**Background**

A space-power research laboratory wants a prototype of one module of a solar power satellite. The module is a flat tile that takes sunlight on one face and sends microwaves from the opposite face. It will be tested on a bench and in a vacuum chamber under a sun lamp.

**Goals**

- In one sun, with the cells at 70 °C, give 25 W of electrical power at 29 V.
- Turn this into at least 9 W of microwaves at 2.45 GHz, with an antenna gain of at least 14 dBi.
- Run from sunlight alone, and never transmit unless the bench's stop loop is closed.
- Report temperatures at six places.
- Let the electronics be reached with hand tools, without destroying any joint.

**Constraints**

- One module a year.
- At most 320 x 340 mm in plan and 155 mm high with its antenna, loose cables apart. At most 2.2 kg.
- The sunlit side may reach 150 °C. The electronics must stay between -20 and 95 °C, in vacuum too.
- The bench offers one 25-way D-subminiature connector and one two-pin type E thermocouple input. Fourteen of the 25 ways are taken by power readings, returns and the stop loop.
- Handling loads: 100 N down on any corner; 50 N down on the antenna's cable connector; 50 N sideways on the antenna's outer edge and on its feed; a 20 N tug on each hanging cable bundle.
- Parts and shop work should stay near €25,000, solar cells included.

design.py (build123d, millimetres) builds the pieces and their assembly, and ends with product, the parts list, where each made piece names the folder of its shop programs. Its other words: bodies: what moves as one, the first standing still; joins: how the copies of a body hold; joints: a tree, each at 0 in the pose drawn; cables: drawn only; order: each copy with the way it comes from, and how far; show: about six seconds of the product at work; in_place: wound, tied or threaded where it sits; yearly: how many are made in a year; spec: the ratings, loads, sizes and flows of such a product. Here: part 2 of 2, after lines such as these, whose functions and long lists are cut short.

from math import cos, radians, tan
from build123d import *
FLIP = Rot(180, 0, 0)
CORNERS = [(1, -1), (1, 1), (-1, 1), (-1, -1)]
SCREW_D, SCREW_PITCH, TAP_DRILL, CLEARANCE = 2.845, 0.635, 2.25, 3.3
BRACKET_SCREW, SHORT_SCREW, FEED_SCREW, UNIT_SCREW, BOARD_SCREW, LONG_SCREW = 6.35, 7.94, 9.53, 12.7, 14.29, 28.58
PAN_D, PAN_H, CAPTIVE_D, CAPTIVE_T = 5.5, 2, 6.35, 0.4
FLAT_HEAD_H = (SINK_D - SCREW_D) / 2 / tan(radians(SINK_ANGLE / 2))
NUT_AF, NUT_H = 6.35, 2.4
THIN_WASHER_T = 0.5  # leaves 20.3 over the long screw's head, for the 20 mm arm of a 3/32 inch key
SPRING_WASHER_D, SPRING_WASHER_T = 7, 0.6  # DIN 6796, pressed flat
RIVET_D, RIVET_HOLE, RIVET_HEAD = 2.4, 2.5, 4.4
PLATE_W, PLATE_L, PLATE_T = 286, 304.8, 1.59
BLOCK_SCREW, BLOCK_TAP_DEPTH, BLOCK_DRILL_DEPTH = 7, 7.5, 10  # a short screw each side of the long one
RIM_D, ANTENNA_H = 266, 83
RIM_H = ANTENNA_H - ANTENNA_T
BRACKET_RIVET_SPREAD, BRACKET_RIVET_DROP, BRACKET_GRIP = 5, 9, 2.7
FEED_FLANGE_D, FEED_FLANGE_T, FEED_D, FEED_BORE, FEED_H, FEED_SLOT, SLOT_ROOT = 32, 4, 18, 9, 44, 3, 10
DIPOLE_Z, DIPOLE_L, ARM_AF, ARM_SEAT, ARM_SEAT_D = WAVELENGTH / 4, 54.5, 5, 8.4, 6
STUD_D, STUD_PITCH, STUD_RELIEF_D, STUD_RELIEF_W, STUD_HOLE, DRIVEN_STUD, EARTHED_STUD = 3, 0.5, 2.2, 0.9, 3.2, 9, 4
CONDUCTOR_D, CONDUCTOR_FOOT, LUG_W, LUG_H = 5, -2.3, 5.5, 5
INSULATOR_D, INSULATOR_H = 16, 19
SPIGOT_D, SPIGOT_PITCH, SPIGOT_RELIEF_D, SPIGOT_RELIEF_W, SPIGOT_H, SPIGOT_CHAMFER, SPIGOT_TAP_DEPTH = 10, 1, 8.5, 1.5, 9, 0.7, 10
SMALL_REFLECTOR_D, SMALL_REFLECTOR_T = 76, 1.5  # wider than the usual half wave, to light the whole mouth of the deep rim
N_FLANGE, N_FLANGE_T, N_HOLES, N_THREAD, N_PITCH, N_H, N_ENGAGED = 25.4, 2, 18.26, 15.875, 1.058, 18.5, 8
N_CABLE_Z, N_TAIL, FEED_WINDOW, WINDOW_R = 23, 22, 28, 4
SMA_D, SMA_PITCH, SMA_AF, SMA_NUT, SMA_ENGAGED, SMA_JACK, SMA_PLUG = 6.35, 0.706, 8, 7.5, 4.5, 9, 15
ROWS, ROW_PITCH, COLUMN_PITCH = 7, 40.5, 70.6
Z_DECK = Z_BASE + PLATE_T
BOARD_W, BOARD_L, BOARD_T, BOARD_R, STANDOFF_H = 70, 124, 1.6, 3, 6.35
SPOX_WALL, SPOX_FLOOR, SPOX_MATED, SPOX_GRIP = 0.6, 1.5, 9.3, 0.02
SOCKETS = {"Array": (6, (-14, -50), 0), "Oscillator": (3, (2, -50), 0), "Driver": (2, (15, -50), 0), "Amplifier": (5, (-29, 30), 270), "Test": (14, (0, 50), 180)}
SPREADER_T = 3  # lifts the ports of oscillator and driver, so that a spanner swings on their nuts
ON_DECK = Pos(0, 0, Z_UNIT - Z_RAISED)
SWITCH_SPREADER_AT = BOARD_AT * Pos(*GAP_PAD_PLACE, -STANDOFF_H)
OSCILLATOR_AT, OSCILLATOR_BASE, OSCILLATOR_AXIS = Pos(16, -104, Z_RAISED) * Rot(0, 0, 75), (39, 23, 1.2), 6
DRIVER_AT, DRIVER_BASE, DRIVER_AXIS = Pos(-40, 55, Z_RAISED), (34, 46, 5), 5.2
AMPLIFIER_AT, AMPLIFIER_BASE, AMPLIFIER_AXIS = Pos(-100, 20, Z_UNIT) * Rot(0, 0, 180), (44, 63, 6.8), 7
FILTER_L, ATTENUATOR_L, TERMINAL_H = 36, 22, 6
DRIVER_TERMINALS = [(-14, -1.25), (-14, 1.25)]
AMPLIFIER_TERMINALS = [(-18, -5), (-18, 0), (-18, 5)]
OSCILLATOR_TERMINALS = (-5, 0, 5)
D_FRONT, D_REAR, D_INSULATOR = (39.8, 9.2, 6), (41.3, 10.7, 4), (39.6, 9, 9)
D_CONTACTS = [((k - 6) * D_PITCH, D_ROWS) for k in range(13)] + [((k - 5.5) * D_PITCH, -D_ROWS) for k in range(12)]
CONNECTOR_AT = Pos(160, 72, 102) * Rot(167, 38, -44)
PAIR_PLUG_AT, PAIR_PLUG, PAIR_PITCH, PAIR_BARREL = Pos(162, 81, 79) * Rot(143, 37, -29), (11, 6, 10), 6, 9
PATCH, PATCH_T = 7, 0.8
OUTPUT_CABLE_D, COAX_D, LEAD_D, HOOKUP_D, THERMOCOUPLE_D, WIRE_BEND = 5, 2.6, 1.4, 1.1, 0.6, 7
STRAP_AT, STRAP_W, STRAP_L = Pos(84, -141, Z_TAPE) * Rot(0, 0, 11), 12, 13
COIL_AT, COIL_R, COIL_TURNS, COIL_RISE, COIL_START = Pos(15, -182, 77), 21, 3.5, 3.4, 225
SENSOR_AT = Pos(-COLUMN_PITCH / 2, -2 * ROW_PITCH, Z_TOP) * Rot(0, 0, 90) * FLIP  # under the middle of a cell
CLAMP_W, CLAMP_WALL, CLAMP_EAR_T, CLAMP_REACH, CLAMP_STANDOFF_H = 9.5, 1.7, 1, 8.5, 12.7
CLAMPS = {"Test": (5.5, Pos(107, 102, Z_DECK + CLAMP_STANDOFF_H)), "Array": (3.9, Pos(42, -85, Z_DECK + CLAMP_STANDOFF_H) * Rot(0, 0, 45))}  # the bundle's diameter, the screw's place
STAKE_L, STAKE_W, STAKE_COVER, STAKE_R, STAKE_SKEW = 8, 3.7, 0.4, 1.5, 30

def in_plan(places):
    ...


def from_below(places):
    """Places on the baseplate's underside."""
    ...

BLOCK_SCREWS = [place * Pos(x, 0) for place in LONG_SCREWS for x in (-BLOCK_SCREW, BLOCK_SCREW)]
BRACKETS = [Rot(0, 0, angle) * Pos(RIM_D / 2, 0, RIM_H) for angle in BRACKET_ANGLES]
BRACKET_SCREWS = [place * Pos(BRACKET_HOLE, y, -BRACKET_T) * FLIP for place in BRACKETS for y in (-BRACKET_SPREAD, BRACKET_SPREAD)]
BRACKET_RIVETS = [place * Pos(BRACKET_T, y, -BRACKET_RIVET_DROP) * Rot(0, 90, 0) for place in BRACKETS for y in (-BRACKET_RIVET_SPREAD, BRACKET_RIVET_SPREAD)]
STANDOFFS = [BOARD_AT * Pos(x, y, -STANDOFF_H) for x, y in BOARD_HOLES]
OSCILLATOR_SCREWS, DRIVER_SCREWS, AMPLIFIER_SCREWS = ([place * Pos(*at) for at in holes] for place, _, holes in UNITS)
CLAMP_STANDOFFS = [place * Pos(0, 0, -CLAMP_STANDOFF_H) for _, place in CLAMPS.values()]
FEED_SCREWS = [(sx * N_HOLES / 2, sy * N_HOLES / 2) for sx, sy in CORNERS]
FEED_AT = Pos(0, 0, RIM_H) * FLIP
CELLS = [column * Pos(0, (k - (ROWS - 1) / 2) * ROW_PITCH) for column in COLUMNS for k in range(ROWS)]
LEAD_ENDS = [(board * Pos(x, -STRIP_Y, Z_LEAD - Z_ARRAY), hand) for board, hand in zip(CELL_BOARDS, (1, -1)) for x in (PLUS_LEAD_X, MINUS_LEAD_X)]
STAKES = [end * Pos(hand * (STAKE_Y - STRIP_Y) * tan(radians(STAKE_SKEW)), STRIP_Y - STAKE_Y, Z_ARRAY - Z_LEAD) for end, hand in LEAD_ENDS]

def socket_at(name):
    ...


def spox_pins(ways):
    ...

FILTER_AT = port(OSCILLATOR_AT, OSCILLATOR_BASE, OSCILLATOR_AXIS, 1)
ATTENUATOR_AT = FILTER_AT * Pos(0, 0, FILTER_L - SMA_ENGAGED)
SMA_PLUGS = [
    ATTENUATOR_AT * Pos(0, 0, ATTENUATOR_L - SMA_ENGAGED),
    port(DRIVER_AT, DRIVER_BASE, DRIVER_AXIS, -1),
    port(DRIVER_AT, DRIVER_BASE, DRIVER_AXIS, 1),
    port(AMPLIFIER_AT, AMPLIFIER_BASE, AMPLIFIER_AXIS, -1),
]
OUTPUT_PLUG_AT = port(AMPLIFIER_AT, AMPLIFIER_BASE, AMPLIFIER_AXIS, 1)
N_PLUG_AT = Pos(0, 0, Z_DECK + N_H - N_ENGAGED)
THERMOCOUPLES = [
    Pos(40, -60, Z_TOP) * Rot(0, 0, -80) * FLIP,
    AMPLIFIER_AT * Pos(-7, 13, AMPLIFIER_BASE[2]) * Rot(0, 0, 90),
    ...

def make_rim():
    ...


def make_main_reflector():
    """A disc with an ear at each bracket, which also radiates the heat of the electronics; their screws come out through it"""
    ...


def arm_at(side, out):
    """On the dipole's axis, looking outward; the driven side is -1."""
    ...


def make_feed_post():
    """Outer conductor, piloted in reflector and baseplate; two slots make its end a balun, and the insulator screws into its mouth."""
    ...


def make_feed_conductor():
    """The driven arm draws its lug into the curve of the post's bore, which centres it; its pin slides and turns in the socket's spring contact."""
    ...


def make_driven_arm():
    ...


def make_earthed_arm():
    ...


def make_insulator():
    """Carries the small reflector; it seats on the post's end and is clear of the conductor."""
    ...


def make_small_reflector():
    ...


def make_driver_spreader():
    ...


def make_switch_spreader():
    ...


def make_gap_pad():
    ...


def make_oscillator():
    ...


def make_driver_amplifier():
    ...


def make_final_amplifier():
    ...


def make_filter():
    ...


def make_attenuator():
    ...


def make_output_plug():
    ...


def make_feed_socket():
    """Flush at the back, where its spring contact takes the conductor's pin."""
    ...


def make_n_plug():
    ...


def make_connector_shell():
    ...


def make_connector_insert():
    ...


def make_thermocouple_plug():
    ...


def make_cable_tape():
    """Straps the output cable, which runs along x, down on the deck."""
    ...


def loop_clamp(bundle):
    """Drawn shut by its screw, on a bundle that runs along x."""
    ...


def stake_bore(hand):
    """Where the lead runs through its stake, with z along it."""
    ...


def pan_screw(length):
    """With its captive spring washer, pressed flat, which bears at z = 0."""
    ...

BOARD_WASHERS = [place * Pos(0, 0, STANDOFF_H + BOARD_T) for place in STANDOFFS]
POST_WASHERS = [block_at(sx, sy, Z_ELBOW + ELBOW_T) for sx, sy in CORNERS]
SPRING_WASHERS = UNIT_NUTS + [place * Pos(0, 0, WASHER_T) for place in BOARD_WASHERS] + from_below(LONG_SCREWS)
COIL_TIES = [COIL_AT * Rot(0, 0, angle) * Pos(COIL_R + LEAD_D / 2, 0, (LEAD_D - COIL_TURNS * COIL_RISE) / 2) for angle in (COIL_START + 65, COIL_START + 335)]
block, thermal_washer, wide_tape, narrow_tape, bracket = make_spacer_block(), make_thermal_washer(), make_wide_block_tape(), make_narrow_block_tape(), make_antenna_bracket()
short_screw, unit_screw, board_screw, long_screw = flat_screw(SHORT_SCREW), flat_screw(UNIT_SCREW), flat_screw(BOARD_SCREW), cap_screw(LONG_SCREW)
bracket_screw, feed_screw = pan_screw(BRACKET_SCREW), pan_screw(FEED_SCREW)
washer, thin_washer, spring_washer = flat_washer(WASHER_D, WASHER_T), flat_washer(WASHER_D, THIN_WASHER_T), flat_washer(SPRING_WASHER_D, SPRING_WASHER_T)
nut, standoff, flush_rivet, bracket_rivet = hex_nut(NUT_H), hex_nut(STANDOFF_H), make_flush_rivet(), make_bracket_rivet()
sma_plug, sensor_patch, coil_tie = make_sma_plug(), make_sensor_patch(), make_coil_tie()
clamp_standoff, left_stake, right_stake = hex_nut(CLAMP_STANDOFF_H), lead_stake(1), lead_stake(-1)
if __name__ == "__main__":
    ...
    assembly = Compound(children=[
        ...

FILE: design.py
        DRIVER_AT * ON_DECK * make_driver_spreader(),  # Driver spreader-1
        SWITCH_SPREADER_AT * make_switch_spreader(),  # Switch spreader-1
        SWITCH_SPREADER_AT * Pos(0, 0, SPREADER_T) * make_gap_pad(),  # Gap pad-1
        OSCILLATOR_AT * make_oscillator(),  # Oscillator-1
        FILTER_AT * make_filter(),  # Filter-1
        ATTENUATOR_AT * make_attenuator(),  # Attenuator-1
        DRIVER_AT * make_driver_amplifier(),  # Driver amplifier-1
        AMPLIFIER_AT * make_final_amplifier(),  # Final amplifier-1
        *[place * sma_plug for place in SMA_PLUGS],  # SMA plug
        OUTPUT_PLUG_AT * make_output_plug(),  # Output plug-1
        N_PLUG_AT * make_n_plug(),  # N plug-1
        *[place * sensor_patch for place in THERMOCOUPLES],  # Thermocouple
        SENSOR_AT * sensor_patch,  # Array temperature sensor-1
        CONNECTOR_AT * make_connector_shell(),  # Test connector shell-1
        CONNECTOR_AT * make_connector_insert(),  # Test connector insert-1
        PAIR_PLUG_AT * make_thermocouple_plug(),  # Thermocouple plug-1
        STRAP_AT * make_cable_tape(),  # Cable tape-1
        *[place * coil_tie for place in COIL_TIES],  # Coil tie
        *[place * clamp_standoff for place in CLAMP_STANDOFFS],  # Clamp standoff
        CLAMPS["Test"][1] * loop_clamp(CLAMPS["Test"][0]),  # Test cable clamp-1
        CLAMPS["Array"][1] * loop_clamp(CLAMPS["Array"][0]),  # Array cable clamp-1
        *[place * Pos(0, 0, CLAMP_EAR_T) * bracket_screw for _, place in CLAMPS.values()],  # Clamp screw
        *[place * left_stake for place in STAKES[:2]],  # Lead staking left
        *[place * right_stake for place in STAKES[2:]],  # Lead staking right
        make_rim(),  # Antenna rim-1
        Pos(0, 0, RIM_H) * make_main_reflector(),  # Main reflector-1
        *[place * bracket for place in BRACKETS],  # Antenna bracket
        *[place * bracket_rivet for place in BRACKET_RIVETS],  # Bracket rivet
        Pos(0, 0, Z_DECK) * make_feed_socket(),  # Feed socket-1
        FEED_AT * make_feed_post(),  # Feed post-1
        FEED_AT * make_feed_conductor(),  # Feed conductor-1
        FEED_AT * arm_at(-1, ARM_SEAT) * make_driven_arm(),  # Driven arm-1
        FEED_AT * arm_at(1, ARM_SEAT) * make_earthed_arm(),  # Earthed arm-1
        FEED_AT * Pos(0, 0, FEED_H) * make_insulator(),  # Insulator-1
        FEED_AT * Pos(0, 0, FEED_H + INSULATOR_H) * make_small_reflector(),  # Small reflector-1
        *[Pos(x, y, Z_DECK + N_FLANGE_T) * feed_screw for x, y in FEED_SCREWS],  # Feed screw
        FEED_AT * Pos(0, 0, FEED_H + INSULATOR_H + SMALL_REFLECTOR_T) * pan_screw(SHORT_SCREW),  # Reflector screw-1
        *[place * bracket_screw for place in BRACKET_SCREWS],  # Bracket screw
        *[place * short_screw for place in from_below(BLOCK_SCREWS + CLAMP_STANDOFFS)],  # Short screw
        *[place * unit_screw for place in from_below(OSCILLATOR_SCREWS + AMPLIFIER_SCREWS)],  # Unit screw
        *[place * board_screw for place in from_below(STANDOFFS + DRIVER_SCREWS)],  # Board screw
        *[place * Pos(0, 0, THIN_WASHER_T) * long_screw for place in POST_WASHERS],  # Long screw
        *[place * washer for place in BOARD_WASHERS],  # Washer
        *[place * thin_washer for place in POST_WASHERS],  # Thin washer
        *[place * spring_washer for place in SPRING_WASHERS],  # Spring washer
        *[place * Pos(0, 0, SPRING_WASHER_T) * nut for place in SPRING_WASHERS],  # Nut
    ])


# Wiring: a stop is a point, or an Axis where the heading is fixed


def headings(stops):
    points = [stop.position if isinstance(stop, Axis) else Vector(stop) for stop in stops]
    legs = [(b - a).normalized() for a, b in zip(points, points[1:])]
    free = [(a + b).normalized() for a, b in zip(legs[:1] + legs, legs + legs[-1:])]
    return [stop if isinstance(stop, Axis) else Axis(point, way) for stop, point, way in zip(stops, points, free)]


def cable(d, finish, stops):
    return {"d": d, "finish": finish, "through": [["tile", [round(v, 2) for v in stop.position], [round(v, 3) for v in stop.direction]] for stop in headings(stops)]}


def backward(stops):
    return [stop.reverse() for stop in reversed(stops)]


def leaving(place, x=0, y=0, z=0):
    return (place * Pos(x, y, z)).z_axis


def shifted(points, by):
    return [Vector(point) + Vector(by) for point in points]


def from_plug(name, pin, toward, aside=0):
    """Up out of a plug on the power board, and over along y."""
    top = leaving(socket_at(name), *spox_pins(SOCKETS[name][0])[pin], SPOX_MATED)
    return [top, Axis(top.position + Vector(aside, toward * WIRE_BEND, WIRE_BEND), (0, toward, 0))]


def through_clamp(name, radius, angle):
    """One wire's way through a clamp; its place in the bundle is counted from the screw's side over the top."""
    bundle, place = CLAMPS[name]
    lane = place * Pos(0, -CLAMP_REACH, bundle / 2 + CLAMP_WALL) * Rot(angle, 0, 0) * Pos(0, radius)
    return [(lane * Pos(end * CLAMP_W / 2, 0)).x_axis for end in (-1, 1)]


def to_contact(number):
    return [leaving(CONNECTOR_AT, *D_CONTACTS[number], -D_INSULATOR[2] - back) for back in (3, 0)]


def twisted(d, finishes, starts, route, ends):
    """Two wires that turn a quarter round each other from stop to stop."""
    side, strands = Vector(0, 0, 1), ([], [])
    for stop in headings([starts[0][-1], *route, ends[0][0]])[1:-1]:
        side = stop.direction.cross(side).normalized()
        for strand, way in zip(strands, (1, -1)):
            strand.append(Axis(stop.position + side * (way * 0.6 * d), stop.direction))
    return [cable(d, finish, [*start, *strand, *end]) for finish, start, strand, end in zip(finishes, starts, strands, ends)]


RED, GREEN, BLUE, WHITE, PURPLE, BLACK = "#b3222a plastic", "#3f9448 plastic", "#2247b5 plastic", "white plastic", "#5f4b9e plastic", "black plastic"
LEAD_DROPS = [
    [(-47, -158, 136), (-36, -161, 134), (-11, -164, 136), (5, -165, 135), (10, -168, 126), (5, -174, 112), (-4, -185, 94)],
    [(-80, -156, 135), (-59, -160, 134), (-29, -162, 134), (-5, -163, 134), (4, -165, 126), (3, -171, 110), (-5, -182, 92)],
    [(72, -157, 137), (56, -158, 136), (38, -161, 128), (19, -168, 109), (4, -180, 94)],
    [(36, -157, 133), (29, -160, 123), (12, -166, 105), (0, -178, 92)],
]
LEAD_RETURN = [(19, -160, 76), (11, -161, 92), (5, -146, 101), (20, -116, 104)]
SENSOR_ROUTE = [(-34, -55, 129), (-18, -38, 126), (2, -48, 126), (3, -75, 124), (8, -100, 114), (27, -105, 106)]  # a loop that lets the array be tilted up
# (radius, angle) of each wire in its clamp: the array's four leads and two sensor wires; the 14 test wires, with the thermocouples in the grooves between them
LEAD_LANES, SENSOR_LANES = [(1.25, angle) for angle in (-34, 34, 214, 146)], [(1.4, 90), (1.4, 270)]
TEST_LANES = sorted([(0.8, 45 + 90 * k) for k in range(4)] + [(1.9, 36 * k) for k in range(10)], key=lambda lane: lane[0] * cos(radians(lane[1])))
THERMOCOUPLE_LANES = [(2.45, 36 * k - 162) for k in range(10)] + [(1.2, 90), (1.2, 270)]  # the two-pin plug's pair lies inside


def array_lead(k):
    """Plus and minus of each string: from its strip through its stake, the coil of spare length and the clamp to the power board."""
    strip_end, hand = LEAD_ENDS[k]
    staked = [leaving(STAKES[k] * stake_bore(hand), z=end * STAKE_W * 2 / 3) for end in (-1, 1)]
    coil = [COIL_AT * Rot(0, 0, COIL_START + angle) * Pos(COIL_R + LEAD_D * ((k + k // 2) % 2), 0, LEAD_D * (k // 2) - COIL_RISE * angle / 360) for angle in range(45, round(360 * COIL_TURNS) + 1, 45)]
    stops = [strip_end.position, *staked, *LEAD_DROPS[k], coil[0].position + Vector(-19, 10, 5), *[place.y_axis for place in coil], *shifted(LEAD_RETURN, (LEAD_D * k, 0, 0))]
    return cable(LEAD_D, (RED, GREEN)[k % 2], [*stops, *through_clamp("Array", *LEAD_LANES[k]), *backward(from_plug("Array", k, -1))])


def sensor_pair():
    starts = [[(SENSOR_AT * Pos(PATCH / 2, y, HOOKUP_D / 2)).x_axis] for y in (-HOOKUP_D, HOOKUP_D)]
    ends = [[*through_clamp("Array", *lane), *backward(from_plug("Array", pin, -1))] for pin, lane in enumerate(SENSOR_LANES, len(LEAD_LANES))]
    return twisted(HOOKUP_D, (BLACK, WHITE), starts, SENSOR_ROUTE, ends)


def oscillator_wire(k):
    terminal = leaving(OSCILLATOR_AT * Pos(OSCILLATOR_TERMINALS[2 - k], -OSCILLATOR_BASE[1] / 2 - TERMINAL_H, OSCILLATOR_AXIS) * Rot(-90, 0, 0))
    return cable(HOOKUP_D, (RED, BLACK, PURPLE)[k], [*from_plug("Oscillator", k, -1), *shifted([(79, -80, 99), (62, -103, 94)], (2 * k, -2 * k, 0)), terminal])


def amplifier_wire(k):
    terminal = leaving(AMPLIFIER_AT * Pos(*AMPLIFIER_TERMINALS[k], AMPLIFIER_BASE[2] + TERMINAL_H) * FLIP)
    route = shifted([(52, 70, 105), (28, 98, 102), (-25, 112, 102), (-68, 90, 104), (-80, 50, 106)], (1.5 * (k - 1), 0, 0))
    return cable(HOOKUP_D, (PURPLE, BLACK, RED)[k], [*from_plug("Amplifier", 2 * k, 1, 1.5 * (k - 1)), *route, Axis(terminal.position + Vector(0, WIRE_BEND, WIRE_BEND + 1.5 * k), (0, -1, 0)), terminal])


def test_wire(k):
    across = k - 6.5
    route = [(83 - 1.2 * across, 77 + 0.6 * across, 106), *through_clamp("Test", *TEST_LANES[k]), (132, 80 + 0.9 * across, 118 - HOOKUP_D * (k % 2))]
    return cable(HOOKUP_D, (WHITE, BLUE)[k % 2], [*from_plug("Test", k, 1), *route, *to_contact(k if k < 13 else 24)])


OUTPUT_ROUTE = [
    (-104, -80, 89), (-97, -115, 89), (-78, -135, 88), (-48, -150, 88), (-23, -156, 88), (-2, -157, 88), (20, -153, 88), (44, -148, 88),
    *[(STRAP_AT * Pos(x, 0, OUTPUT_CABLE_D / 2)).x_axis for x in (-STRAP_W, STRAP_W)],
    (108, -134, 88), (135, -119, 97), (144, -99, 101), (137, -84, 100), (115, -79, 94), (72, -89, 108), (55, -90, 114), (15, -76, 117), (0, -44, 118),
]
DRIVER_ROUTE = [(92, -80, 109), (72, -104, 108), (46, -122, 112), (5, -131, 113), (-45, -127, 113), (-78, -104, 113), (-82, -70, 112), (-62, 0, 108), (-55, 36, 106)]
# Between the plates to the test clamp; the first, from the array, winds over the blanket, so that the array can be tilted up
THERMOCOUPLE_ROUTES = [
    [(48, -90, 128), (85, -98, 126), (113, -65, 126), (113, 0, 126), (100, 44, 126), (68, 56, 125), (58, 74, 120), (72, 91, 108)],
    [(-85, -22, 106), (-60, -14, 123), (-25, 42, 127), (30, 79.6, 122), (72, 92.6, 108)],
    [(-12, 53, 101), (8, 64, 113), (30, 81.2, 122), (72, 94.2, 108)],
    [(5, -121, 106), (-25, -112, 111), (-42, -65, 113), (-41, 5, 116), (-13, 55, 119), (30, 82.8, 122), (72, 95.8, 108)],
    [(-21, -66, 95), (-40, -58, 104), (-46, -20, 111), (-44, 7, 116), (-15, 57.5, 119), (30, 84.4, 122), (72, 97.4, 108)],
    [(-84, -84, 93), (-70, -93, 106), (-54, -70, 112), (-50, -20, 114), (-47, 9, 116), (-17, 60, 119), (30, 86, 122), (72, 99, 108)],
]


def thermocouple_pair(k):
    starts = [[(THERMOCOUPLES[k] * Pos(PATCH / 2, y, PATCH_T / 2)).x_axis] for y in (-THERMOCOUPLE_D, THERMOCOUPLE_D)]
    if k < 5:
        tails = [[(132, 75 + 2.4 * k + 1.2 * j, 114), *to_contact(14 + 2 * k + j)] for j in (0, 1)]
    else:
        tails = [[(134, 94 + 1.5 * j, 100), leaving(PAIR_PLUG_AT, (j - 0.5) * PAIR_PITCH, 0, -PAIR_PLUG[2] / 2 - PAIR_BARREL)] for j in (0, 1)]
    ends = [[*through_clamp("Test", *THERMOCOUPLE_LANES[2 * k + j]), *tail] for j, tail in enumerate(tails)]
    return twisted(THERMOCOUPLE_D, (PURPLE, RED), starts, THERMOCOUPLE_ROUTES[k], ends)


def coax(d, start, route, end):
    return cable(d, "black rubber", [start, *route, end.reverse()])


def driver_pair():
    tips = [leaving(DRIVER_AT * Pos(x, y, DRIVER_BASE[2] + TERMINAL_H) * FLIP) for x, y in DRIVER_TERMINALS]
    ends = [[Axis(tip.position + Vector(0, -WIRE_BEND, WIRE_BEND + 1.5 * k), (0, 1, 0)), tip] for k, tip in enumerate(tips)]
    return twisted(LEAD_D, (BLUE, WHITE), [from_plug("Driver", k, -1) for k in (0, 1)], DRIVER_ROUTE, ends)


SMA_TAILS = [leaving(place, z=SMA_PLUG - SMA_ENGAGED) for place in [*SMA_PLUGS, OUTPUT_PLUG_AT]]

# Parts list and assembly

UP, DOWN = [0, 0, 1], [0, 0, -1]


def copies(name, count, first=1):
    return [f"{name}-{k}" for k in range(first, first + count)]


def put(names, way=UP, travel=60):
    return {"put": [names] if isinstance(names, str) else names, "from": list(way), "travel": travel}


def thread(male, start, end, d=SCREW_D, pitch=SCREW_PITCH, at=(0, 0)):
    return {"male": male, "d": d, "pitch": pitch, "from": [*at, start], "to": [*at, end]}


def jack_threads(base, axis, ends):
    return [{"male": True, "d": SMA_D, "pitch": SMA_PITCH, "from": [0, end * (base[1] / 2 + SMA_JACK), axis], "to": [0, end * (base[1] / 2 + SMA_JACK - SMA_ENGAGED - 1), axis]} for end in ends]


def made(folder, material, finish, **more):
    return {"folder": folder, "material": material, "finish": finish, **more}


def bought(name, material, finish, grams, *threads, **more):
    return {"bought": name, "material": material, "finish": finish, "grams": grams, **({"threads": list(threads)} if threads else {}), **more}


def flat_head(inches, length, grams):
    return bought(f"cross-recessed flat-head screw 4-40 UNC x {inches} in", STAINLESS, "stainless steel", grams, thread(True, -length, -FLAT_HEAD_H))


def cap_head(inches, length, grams):
    return bought(f"socket cap screw 4-40 UNC x {inches} in", STAINLESS, "stainless steel", grams, thread(True, -length, 0))


def pan_head(inches, length, grams):
    return bought(f"cross-recessed pan-head screw 4-40 UNC x {inches} in with captive conical spring washer", STAINLESS, "stainless steel", grams, thread(True, CAPTIVE_T - length, 0))


def cross_thread(start, end):
    """M3 along the dipole's axis."""
    return {"male": False, "d": STUD_D, "pitch": STUD_PITCH, "from": [0, start, DIPOLE_Z], "to": [0, end, DIPOLE_Z]}


def in_line(length):
    return SMA_NUT_THREAD, thread(True, length - SMA_ENGAGED, length - 2 * SMA_ENGAGED - 1, SMA_D, SMA_PITCH)


SMA_NUT_THREAD = thread(False, -SMA_ENGAGED, 0, SMA_D, SMA_PITCH)
STAINLESS, BRASS = "stainless steel 304", "brass C360"
BRIGHT, ANODISED, FILM = "aluminium", "#a9b0b6 anodised aluminium", "black plastic"
ELBOW_HANDS = ["left-1", "right-1", "left-2", "right-2"]
POSTS = [(f"Outer elbow {hand}", f"Inner elbow {hand}", copies("Flush rivet", 2, 1 + 2 * k), copies("Flush rivet", 2, 9 + 2 * k)) for k, hand in enumerate(ELBOW_HANDS)]
STRIPS = ["Minus strip", "Plus strip", "Turn strip"]
COLUMN_STRIPS = [("Turn strip-1", "Minus strip-1"), ("Plus strip-1", "Turn strip-1"), ("Turn strip-2", "Minus strip-2"), ("Plus strip-2", "Turn strip-2")]
RF_UNITS = {"Oscillator": 0.1, "Driver amplifier": 0.2, "Final amplifier": 0.35}  # grams of grease under each
LEAD_STAKES = copies("Lead staking left", 2) + copies("Lead staking right", 2)
THERMOCOUPLE_HOSTS = ["Top plate-1", "Final amplifier-1", "Driver amplifier-1", "Oscillator-1", "Deck tape-1", "Deck tape-1"]


def cell_tabs(number):
    return copies("Cell tab", 3, 3 * number - 2)


def string_joins(column):
    """Back contact to front contact along a column, and each end to its strip."""
    cells = range(ROWS * column + 1, ROWS * (column + 1) + 1)
    links = [(copies("End tab", 2, 2 * column + 1), COLUMN_STRIPS[column][0], f"Solar cell-{cells[0]}")]
    links += [(cell_tabs(n), f"Solar cell-{n}", f"Solar cell-{n + 1}" if n + 1 in cells else COLUMN_STRIPS[column][1]) for n in cells]
    return [[tab, end, "solder"] for tabs, *ends in links for tab in tabs for end in ends]


def string_steps(column):
    steps = [put(copies("End tab", 2, 2 * column + 1))]
    for n in range(ROWS * column + 1, ROWS * (column + 1) + 1):
        steps += [put(f"Solar cell-{n}"), put(cell_tabs(n))]
    return {"group": f"column {column + 1}", "steps": steps}


def post_steps(k):
    """The long screw goes in straight before the elbows are riveted."""
    outer, inner, web, _ = POSTS[k]
    out = (CORNERS[k][0], 0, 0)
    return {"group": f"post {k + 1}", "steps": [put(inner), put(f"Thin washer-{k + 1}"), put(f"Long screw-{k + 1}"), put(outer, out), put(web, out, 20)]}


def outward(place):
    return [round(v, 4) for v in place.z_axis.direction]


ARRAY_STEPS = [
    put("Top plate-1"),
    *[post_steps(k) for k in range(4)],
    *[put(f"@post {k + 1}", DOWN) for k in range(4)],
    put(copies("Flush rivet", 8, 9), UP, 20),
    *[{"group": f"cell board {k}", "steps": [put(f"Cell board-{k}"), put([f"{name}-{k}" for name in STRIPS])]} for k in (1, 2)],
    put("@cell board 1"),
    put("@cell board 2"),
    {"put": ["Cell bond-1"], "in_place": "poured"},
    *[string_steps(k) for k in range(4)],
    *[put(f"@column {k + 1}") for k in range(4)],
    put(["Thermocouple-1", "Array temperature sensor-1"], DOWN),
]
FEED_STEPS = [
    put("Feed post-1"),
    put("Feed conductor-1"),
    put("Driven arm-1", (0, 1, 0), 40),
    put("Earthed arm-1", (0, -1, 0), 40),
    put("Insulator-1", DOWN),
    put("Small reflector-1", DOWN),
    put("Reflector screw-1", DOWN),
    put("Main reflector-1"),
]
RIM_STEPS = [put("Antenna rim-1")]
for k, place in enumerate(BRACKET_RIVETS[::2]):
    RIM_STEPS += [put(f"Antenna bracket-{k + 1}", outward(place), 30), put(copies("Bracket rivet", 2, 2 * k + 1), outward(place), 20)]

product = {
    "name": "Solar power satellite sandwich module, flat tile",
    "yearly": 1,
    "pieces": {
        "Baseplate": made("baseplate", "aluminium 6061-T6", BRIGHT, threads=[thread(False, 0, PLATE_T, at=at) for at in in_plan(BRACKET_SCREWS)]),
        "Top plate": made("top_plate", "aluminium 6061-T6", BRIGHT),
        "Spacer block": made("spacer_block", "aluminium 6061-T6", BRIGHT, threads=[thread(False, 0, BLOCK_TAP_DEPTH, at=(x, 0)) for x in (-BLOCK_SCREW, BLOCK_SCREW)]),
        "Thermal washer": made("thermal_washer", "phenolic laminate", "#3a2a1e plastic"),
        **{f"{side} elbow {hand}": made(f"{side.lower()}_elbow_{hand}", "aluminium 6061-T4", BRIGHT) for side in ("Outer", "Inner") for hand in ("left", "right")},
        "Cell board": made("cell_board", "FR4", "#d98a3a plastic"),
        **{name: made(name.lower().replace(" ", "_"), "nickel silver", "silver") for name in STRIPS},
        "Deck tape": made("deck_tape", "PET", FILM),
        "Wide block tape": made("wide_block_tape", "PET", FILM),
        "Narrow block tape": made("narrow_block_tape", "PET", FILM),
        "Hem tape": made("hem_tape", "PET", "#c9852a plastic"),
        "Blanket": made("blanket", "fabric", "#8f3c0c plastic"),
        "Power board": made("power_board", "FR4", "#12361f plastic"),
        **{f"{name} spreader": made(f"{name.lower()}_spreader", "aluminium 6061-T6", BRIGHT) for name in ("Oscillator", "Driver", "Switch")},
        "Antenna rim": made("antenna_rim", "aluminium 5052-H32", ANODISED),
        "Main reflector": made("main_reflector", "aluminium 5052-H32", ANODISED),
        "Small reflector": made("small_reflector", "aluminium 5052-H32", BRIGHT),
        "Antenna bracket": made("antenna_bracket", "aluminium 5052-H32", BRIGHT),
        "Feed post": made("feed_post", BRASS, "brass", threads=[
            *[thread(False, 0, FEED_FLANGE_T, at=at) for at in FEED_SCREWS],
            thread(False, FEED_H, FEED_H - SPIGOT_TAP_DEPTH, SPIGOT_D, SPIGOT_PITCH),
            cross_thread(ARM_SEAT, FEED_BORE / 2),
        ]),

        "Feed conductor": made("feed_conductor", BRASS, "brass", threads=[cross_thread(-FEED_BORE / 2, LUG_W / 2)]),
        "Driven arm": made("driven_arm", BRASS, "brass", threads=[thread(True, -DRIVEN_STUD, -STUD_RELIEF_W, STUD_D, STUD_PITCH)]),
        "Earthed arm": made("earthed_arm", BRASS, "brass", threads=[thread(True, -EARTHED_STUD, -STUD_RELIEF_W, STUD_D, STUD_PITCH)]),
        "Insulator": made("insulator", "PPSU", "#d8cfb4 plastic", threads=[thread(True, -SPIGOT_H, -SPIGOT_RELIEF_W, SPIGOT_D, SPIGOT_PITCH), thread(False, INSULATOR_H, INSULATOR_H - BLOCK_TAP_DEPTH)]),
        "Solar cell": bought("triple-junction solar cell 69 x 39.5 with ceria-doped cover glass and integral bypass diode, 2.35 V 0.43 A", "germanium", "#0d0b0e plastic", 3.3),
        "Cell tab": bought("silver-plated Kovar cell interconnect 0.025 mm, stepped, with stress-relief loop", "Kovar", "silver", 0.01),
        "End tab": bought("silver-plated Kovar cell interconnect 0.025 mm, level, with stress-relief loop", "Kovar", "silver", 0.014),
        "String transistor": bought("N-channel MOSFET 100 V, 30 milliohm, SO-8", "epoxy", BLACK, 0.08),
        "String controller": bought("ideal-diode controller LM74700-Q1, 65 V, 20 mV drop, SOT-23", "epoxy", BLACK, 0.02),
        "Cell bond": bought("low-outgassing RTV silicone resin, white", "RTV silicone adhesive", "white plastic", 45),
        "Oscillator": bought("voltage-controlled oscillator 2.45 GHz, 5 V 0.2 W, SMA", "nickel silver", "dark grey paint", 19.43, *jack_threads(OSCILLATOR_BASE, OSCILLATOR_AXIS, [1])),
        "Filter": bought("band-pass filter 2.45 GHz, SMA in line", STAINLESS, "stainless steel", 8.96, *in_line(FILTER_L)),
        "Attenuator": bought("attenuator 6 dB, SMA in line", STAINLESS, "stainless steel", 4.09, *in_line(ATTENUATOR_L)),
        "Driver amplifier": bought("GaAs driver amplifier 2.45 GHz 31 dB, 5 V 4.8 W", "aluminium 6061-T6", "gold", 20.42, *jack_threads(DRIVER_BASE, DRIVER_AXIS, [-1, 1])),
        "Final amplifier": bought("GaN power amplifier 2.45 GHz 12 dB, 29 V 27.6 W", "aluminium 6061-T6", "gold", 63.7, *jack_threads(AMPLIFIER_BASE, AMPLIFIER_AXIS, [-1, 1])),
        **{f"{name} grease": bought("low-outgassing thermal grease", "thermal paste", "white plastic", grams) for name, grams in RF_UNITS.items()},
        "Gap pad": bought("thermal gap pad 15 x 15 x 4, 5 W/mK, insulating, low-outgassing", "silicone", "#8d93a0 plastic", 2.7),
        "SMA plug": bought("SMA plug of a 152 mm coaxial cable", STAINLESS, "gold", 3.5, SMA_NUT_THREAD),
        "Output plug": bought("SMA plug of the output cable", STAINLESS, "gold", 3.5, SMA_NUT_THREAD),
        "N plug": bought("right-angle type N plug of the output cable", BRASS, "nickel", 15, thread(False, 0, N_ENGAGED, N_THREAD, N_PITCH)),
        "Feed socket": bought("type N flange socket, 50 ohm, with a spring contact for a 1.65 mm pin", BRASS, "nickel", 5.31, thread(True, N_H, N_H - N_ENGAGED - 2, N_THREAD, N_PITCH)),
        **{f"{name} socket": bought(f"Molex Mini-SPOX 5267-{ways:02d}A header, 3 A, 105 C", "PA66", "white plastic", round(0.15 * ways, 1)) for name, (ways, _, _) in SOCKETS.items()},
        **{f"{name} plug": bought(f"Molex Mini-SPOX 5264-{ways:02d} keyed plug, 3 A, 105 C", "PA66", "white plastic", round(0.15 * ways, 1)) for name, (ways, _, _) in SOCKETS.items()},
        "Test connector shell": bought("D-subminiature plug, 25 ways, crimp", "brass C260", "gold", 7),
        "Test connector insert": bought("D-subminiature plug, 25 ways, crimp", "PBT-GF30", "#2f63b8 plastic", 7),
        "Thermocouple plug": bought("two-pin thermocouple plug, type E", "PBT-GF30", "#9a9894 plastic", 2),
        "Thermocouple": bought("self-adhesive thermocouple, type E", "polyimide", "#c9852a plastic", 0.2),
        "Array temperature sensor": bought("self-adhesive Pt1000 temperature sensor, class A, 200 C", "polyimide", "#c9852a plastic", 0.2),
        **{f"{name} cable clamp": bought(f"loop cable clamp {size} in with silicone cushion, for a no. 4 screw", "aluminium 5052-H32", BLACK, grams) for name, size, grams in (("Test", "3/16", 1), ("Array", "1/8", 0.8))},
        **{f"Lead staking {hand}": bought("low-outgassing epoxy staking resin, clear, 175 C", "epoxy adhesive", "clear", 0.07) for hand in ("left", "right")},
        "Cable tape": bought("polyimide tape 12 mm", "polyimide", "#6b4310 plastic", 0.05),
        "Coil tie": bought("polyimide tape 7 mm, wrapped", "polyimide", "#d9821e plastic", 0.05),
        "Short screw": flat_head("5/16", SHORT_SCREW, 0.4),
        "Unit screw": flat_head("1/2", UNIT_SCREW, 0.6),
        "Board screw": flat_head("9/16", BOARD_SCREW, 0.65),
        "Long screw": cap_head("1-1/8", LONG_SCREW, 1.27),
        "Bracket screw": pan_head("1/4", BRACKET_SCREW, 0.65),
        "Clamp screw": pan_head("1/4", BRACKET_SCREW, 0.65),
        "Feed screw": pan_head("3/8", FEED_SCREW, 0.75),
        "Reflector screw": pan_head("5/16", SHORT_SCREW, 0.7),
        "Nut": bought("hexagon nut 4-40 UNC", STAINLESS, "stainless steel", 0.46, thread(False, 0, NUT_H)),
        "Washer": bought("plain washer no. 4, 3/8 in", STAINLESS, "stainless steel", 0.38),
        "Thin washer": bought("plain washer no. 4, 3/8 x 0.020 in", STAINLESS, "stainless steel", 0.25),
        "Spring washer": bought("conical spring washer DIN 6796, size 3", "stainless spring steel 301", "stainless steel", 0.14),
        "Standoff": bought("hexagon standoff 4-40 UNC x 1/4 in", "aluminium 6061-T6", BRIGHT, 0.5, thread(False, 0, STANDOFF_H)),
        "Clamp standoff": bought("hexagon standoff 4-40 UNC x 1/2 in", "aluminium 6061-T6", BRIGHT, 1, thread(False, 0, CLAMP_STANDOFF_H)),
        "Flush rivet": bought("countersunk solid rivet 3/32 x 1/4 in", "aluminium 2117-T4", "#b9a58c anodised aluminium", 0.09, set=True),
        "Bracket rivet": {"bought": f"RIVET {RIVET_D}x{BRACKET_GRIP}", "material": "aluminium 5052-H32", "finish": BRIGHT},
    },
    "bodies": {"tile": ["Baseplate-1"]},
    "joints": [],  # nothing on the tile moves
    "joins": [
        *[[rivet, other, "stake"] for outer, inner, web, _ in POSTS for rivet in web for other in (outer, inner)],
        *[[rivet, other, "stake"] for outer, _, _, top in POSTS for rivet in top for other in (outer, "Top plate-1")],
        *[[f"Cell board-{k}", other, "glue"] for k in (1, 2) for other in ("Top plate-1", "Cell bond-1")],
        *[[f"{name}-{k}", f"Cell board-{k}", "solder"] for name in STRIPS for k in (1, 2)],
        *[[f"String {name}-{k}", "Power board-1", "solder"] for name in ("transistor", "controller") for k in (1, 2)],
        *[[name, "Cell bond-1", "glue"] for name in copies("Solar cell", len(CELLS))],
        *[join for column in range(4) for join in string_joins(column)],  # high-melting solder, for 150 C
        ["Deck tape-1", "Baseplate-1", "glue"],
        *[[f"{side} block tape-{k}", f"Spacer block-{k}", "glue"] for side in ("Wide", "Narrow") for k in (1, 2, 3, 4)],
        ["Blanket-1", "Deck tape-1", "glue"],
        ["Cable tape-1", "Deck tape-1", "glue"],
        ["Hem tape-1", "Blanket-1", "glue"],
        *[[f"Thermocouple-{k + 1}", host, "glue"] for k, host in enumerate(THERMOCOUPLE_HOSTS)],
        ["Array temperature sensor-1", "Top plate-1", "glue"],
        *[[name, "Top plate-1", "glue"] for name in LEAD_STAKES],
        ["Switch spreader-1", "Baseplate-1", "glue"],
        ["Gap pad-1", "Switch spreader-1", "glue"],  # by its own tack
        *[[f"{name} socket-1", "Power board-1", "solder"] for name in SOCKETS],
        *[[f"{name} plug-1", f"{name} socket-1", "press"] for name in SOCKETS],  # held by their contacts and a friction lock, and pulled by hand
    ],
    # Array bus: two strings of 14 cells, 29 V 0.87 A at 70 C (41 V open and cold), red and green leads to the array plug; there is no battery.
    # Each string's plus joins the bus through its own transistor on the power board, which lets no current back.
    # Arming: the converter runs only while contacts 10 and 25 of the test connector are looped through the bench's stop switch; unplugged, nothing transmits.
    # Drain: the bus through the sequencing switch, which also limits it to 29 V, with the gate bias of -2.2 to -5 V, three wires to the final amplifier.
    # It is rated 0.95 A and trimmed to 0.9 A at most. The converter takes 5.7 W, and the board works the gate so that the amplifier takes the rest at the array's power point.
    # Cell temperature, which sets that point: the Pt1000 under the top plate, a black and white pair to the array plug.
    # One sun gives 25 W at 29 V and 11 W of microwaves with the cells at 70 C, 21 W at 24.5 V and 9 W at 122 C, and 19 W at 22 V and 7.5 W at 150 C.
    # 5 V 1 A from the step-down converter: supply, return and tuning voltage to the oscillator; through the drive switch, last on and first off, the blue and white pair to the driver.
    # Seven sense lines, five returns, the arming loop and five thermocouples end in the test connector, the sixth thermocouple in the two-pin plug.
    # 2.45 GHz: oscillator, filter, attenuator, coaxial cable, driver, coaxial cable, final amplifier, output cable, feed socket, dipole.
    "cables": [
        coax(COAX_D, SMA_TAILS[0], [(-81, -66, 93), (-73, -35, 92), (-48, -10, 92)], SMA_TAILS[1]),
        coax(COAX_D, SMA_TAILS[2], [(-70, 130, 91), Axis((-100, 97, 91), (0, -1, 0))], SMA_TAILS[3]),
        coax(OUTPUT_CABLE_D, SMA_TAILS[4], OUTPUT_ROUTE, leaving(N_PLUG_AT * Pos(0, -N_TAIL, N_CABLE_Z) * Rot(90, 0, 0))),
        *[array_lead(k) for k in range(4)],
        *sensor_pair(),
        *[oscillator_wire(k) for k in range(3)],
        *driver_pair(),
        *[amplifier_wire(k) for k in range(3)],
        *[test_wire(k) for k in range(SOCKETS["Test"][0])],
        *[wire for k in range(len(THERMOCOUPLES)) for wire in thermocouple_pair(k)],
    ],
    "order": [
        put("Baseplate-1"),
        put("Deck tape-1"),
        put(copies("Spacer block", 4)),
        put(copies("Short screw", len(BLOCK_SCREWS + CLAMP_STANDOFFS)), DOWN, 20),
        put(copies("Clamp standoff", len(CLAMPS))),
        put(copies("Wide block tape", 4)),
        put(copies("Narrow block tape", 4)),
        put(["Oscillator grease-2", "Driver amplifier grease-2"]),  # spread with a blade, not laid on as a film
        put(["Oscillator spreader-1", "Driver spreader-1", "Switch spreader-1"]),
        put("Gap pad-1"),
        put([f"{name} grease-1" for name in RF_UNITS]),
        put([f"{name}-1" for name in RF_UNITS]),
        put(copies("Unit screw", 6) + copies("Board screw", 4, 7), DOWN, 20),
        put(copies("Spring washer", 10)),
        put(copies("Nut", 10)),
        put(copies("Board screw", 6), DOWN, 20),
        put(copies("Standoff", 6)),
        {"group": "power board", "steps": [put("Power board-1"), put(copies("String transistor", 2) + copies("String controller", 2)), put([f"{name} socket-1" for name in SOCKETS])]},
        put("@power board"),
        put(copies("Washer", 6)),
        put(copies("Spring washer", 6, 11)),
        put(copies("Nut", 6, 11)),
        put("Filter-1", outward(FILTER_AT), 15),
        put("Attenuator-1", outward(ATTENUATOR_AT), 15),
        *[put(f"SMA plug-{k + 1}", outward(place), 15) for k, place in enumerate(SMA_PLUGS)],
        put("Output plug-1", outward(OUTPUT_PLUG_AT), 15),
        {"group": "feed", "steps": FEED_STEPS},
        put("@feed", DOWN),
        put("Feed socket-1"),
        put(copies("Feed screw", 4), UP, 30),
        {"group": "rim", "steps": RIM_STEPS},
        put("@rim", DOWN, 100),
        put(copies("Bracket screw", len(BRACKET_SCREWS)), DOWN, 100),
        put("N plug-1"),
        put("Cable tape-1"),
        put([f"{name} plug-1" for name in SOCKETS]),
        put(copies("Thermocouple", 5, 2)),
        put([f"{name} cable clamp-1" for name in CLAMPS]),  # closed round their bundles, with slack toward the plugs
        put(copies("Clamp screw", len(CLAMPS)), UP, 20),
        put("Blanket-1"),
        put("Hem tape-1"),
        put(["Test connector shell-1", "Test connector insert-1"], (1, 0, 0)),
        put("Thermocouple plug-1", (1, 0, 0)),
        put(copies("Thermal washer", 4)),
        {"group": "array", "steps": ARRAY_STEPS},
        put("@array"),  # then its four leads are soldered to the strips
        put(copies("Spring washer", 4, 17), DOWN, 20),
        put(copies("Nut", 4, 17), DOWN, 20),
        {"put": LEAD_STAKES, "in_place": "poured"},
        {"put": copies("Coil tie", 2), "in_place": "wound"},
    ],
    "show": [{"light": True, "seconds": 6}],
    "spec": {
        "size": [None, PLATE_L, 136],  # without the loose wires
        "grams": 1912,
        "volts": 29,
        "watts": 25,
        "celsius": [-20, 95],  # of the electronics; the array reaches 150
        "loads": [  # handling on the bench: a hand on a corner post and on the feed's plug, a knock on the rim and on the feed, a tug on each hanging bundle
            {"on": "Outer elbow left-1", "newtons": 100, "way": DOWN},
            {"on": "N plug-1", "newtons": 50, "way": DOWN},
            {"on": "Antenna rim-1", "newtons": 50, "way": [0, 1, 0], "at": [0, -RIM_D / 2, 5]},
            {"on": "Small reflector-1", "newtons": 50, "way": [0, 1, 0]},
            {"on": "Test cable clamp-1", "newtons": 20, "way": [1, 0, 0]},
            {"on": "Array cable clamp-1", "newtons": 20, "way": [0, -1, 0]},
        ],
    },
}
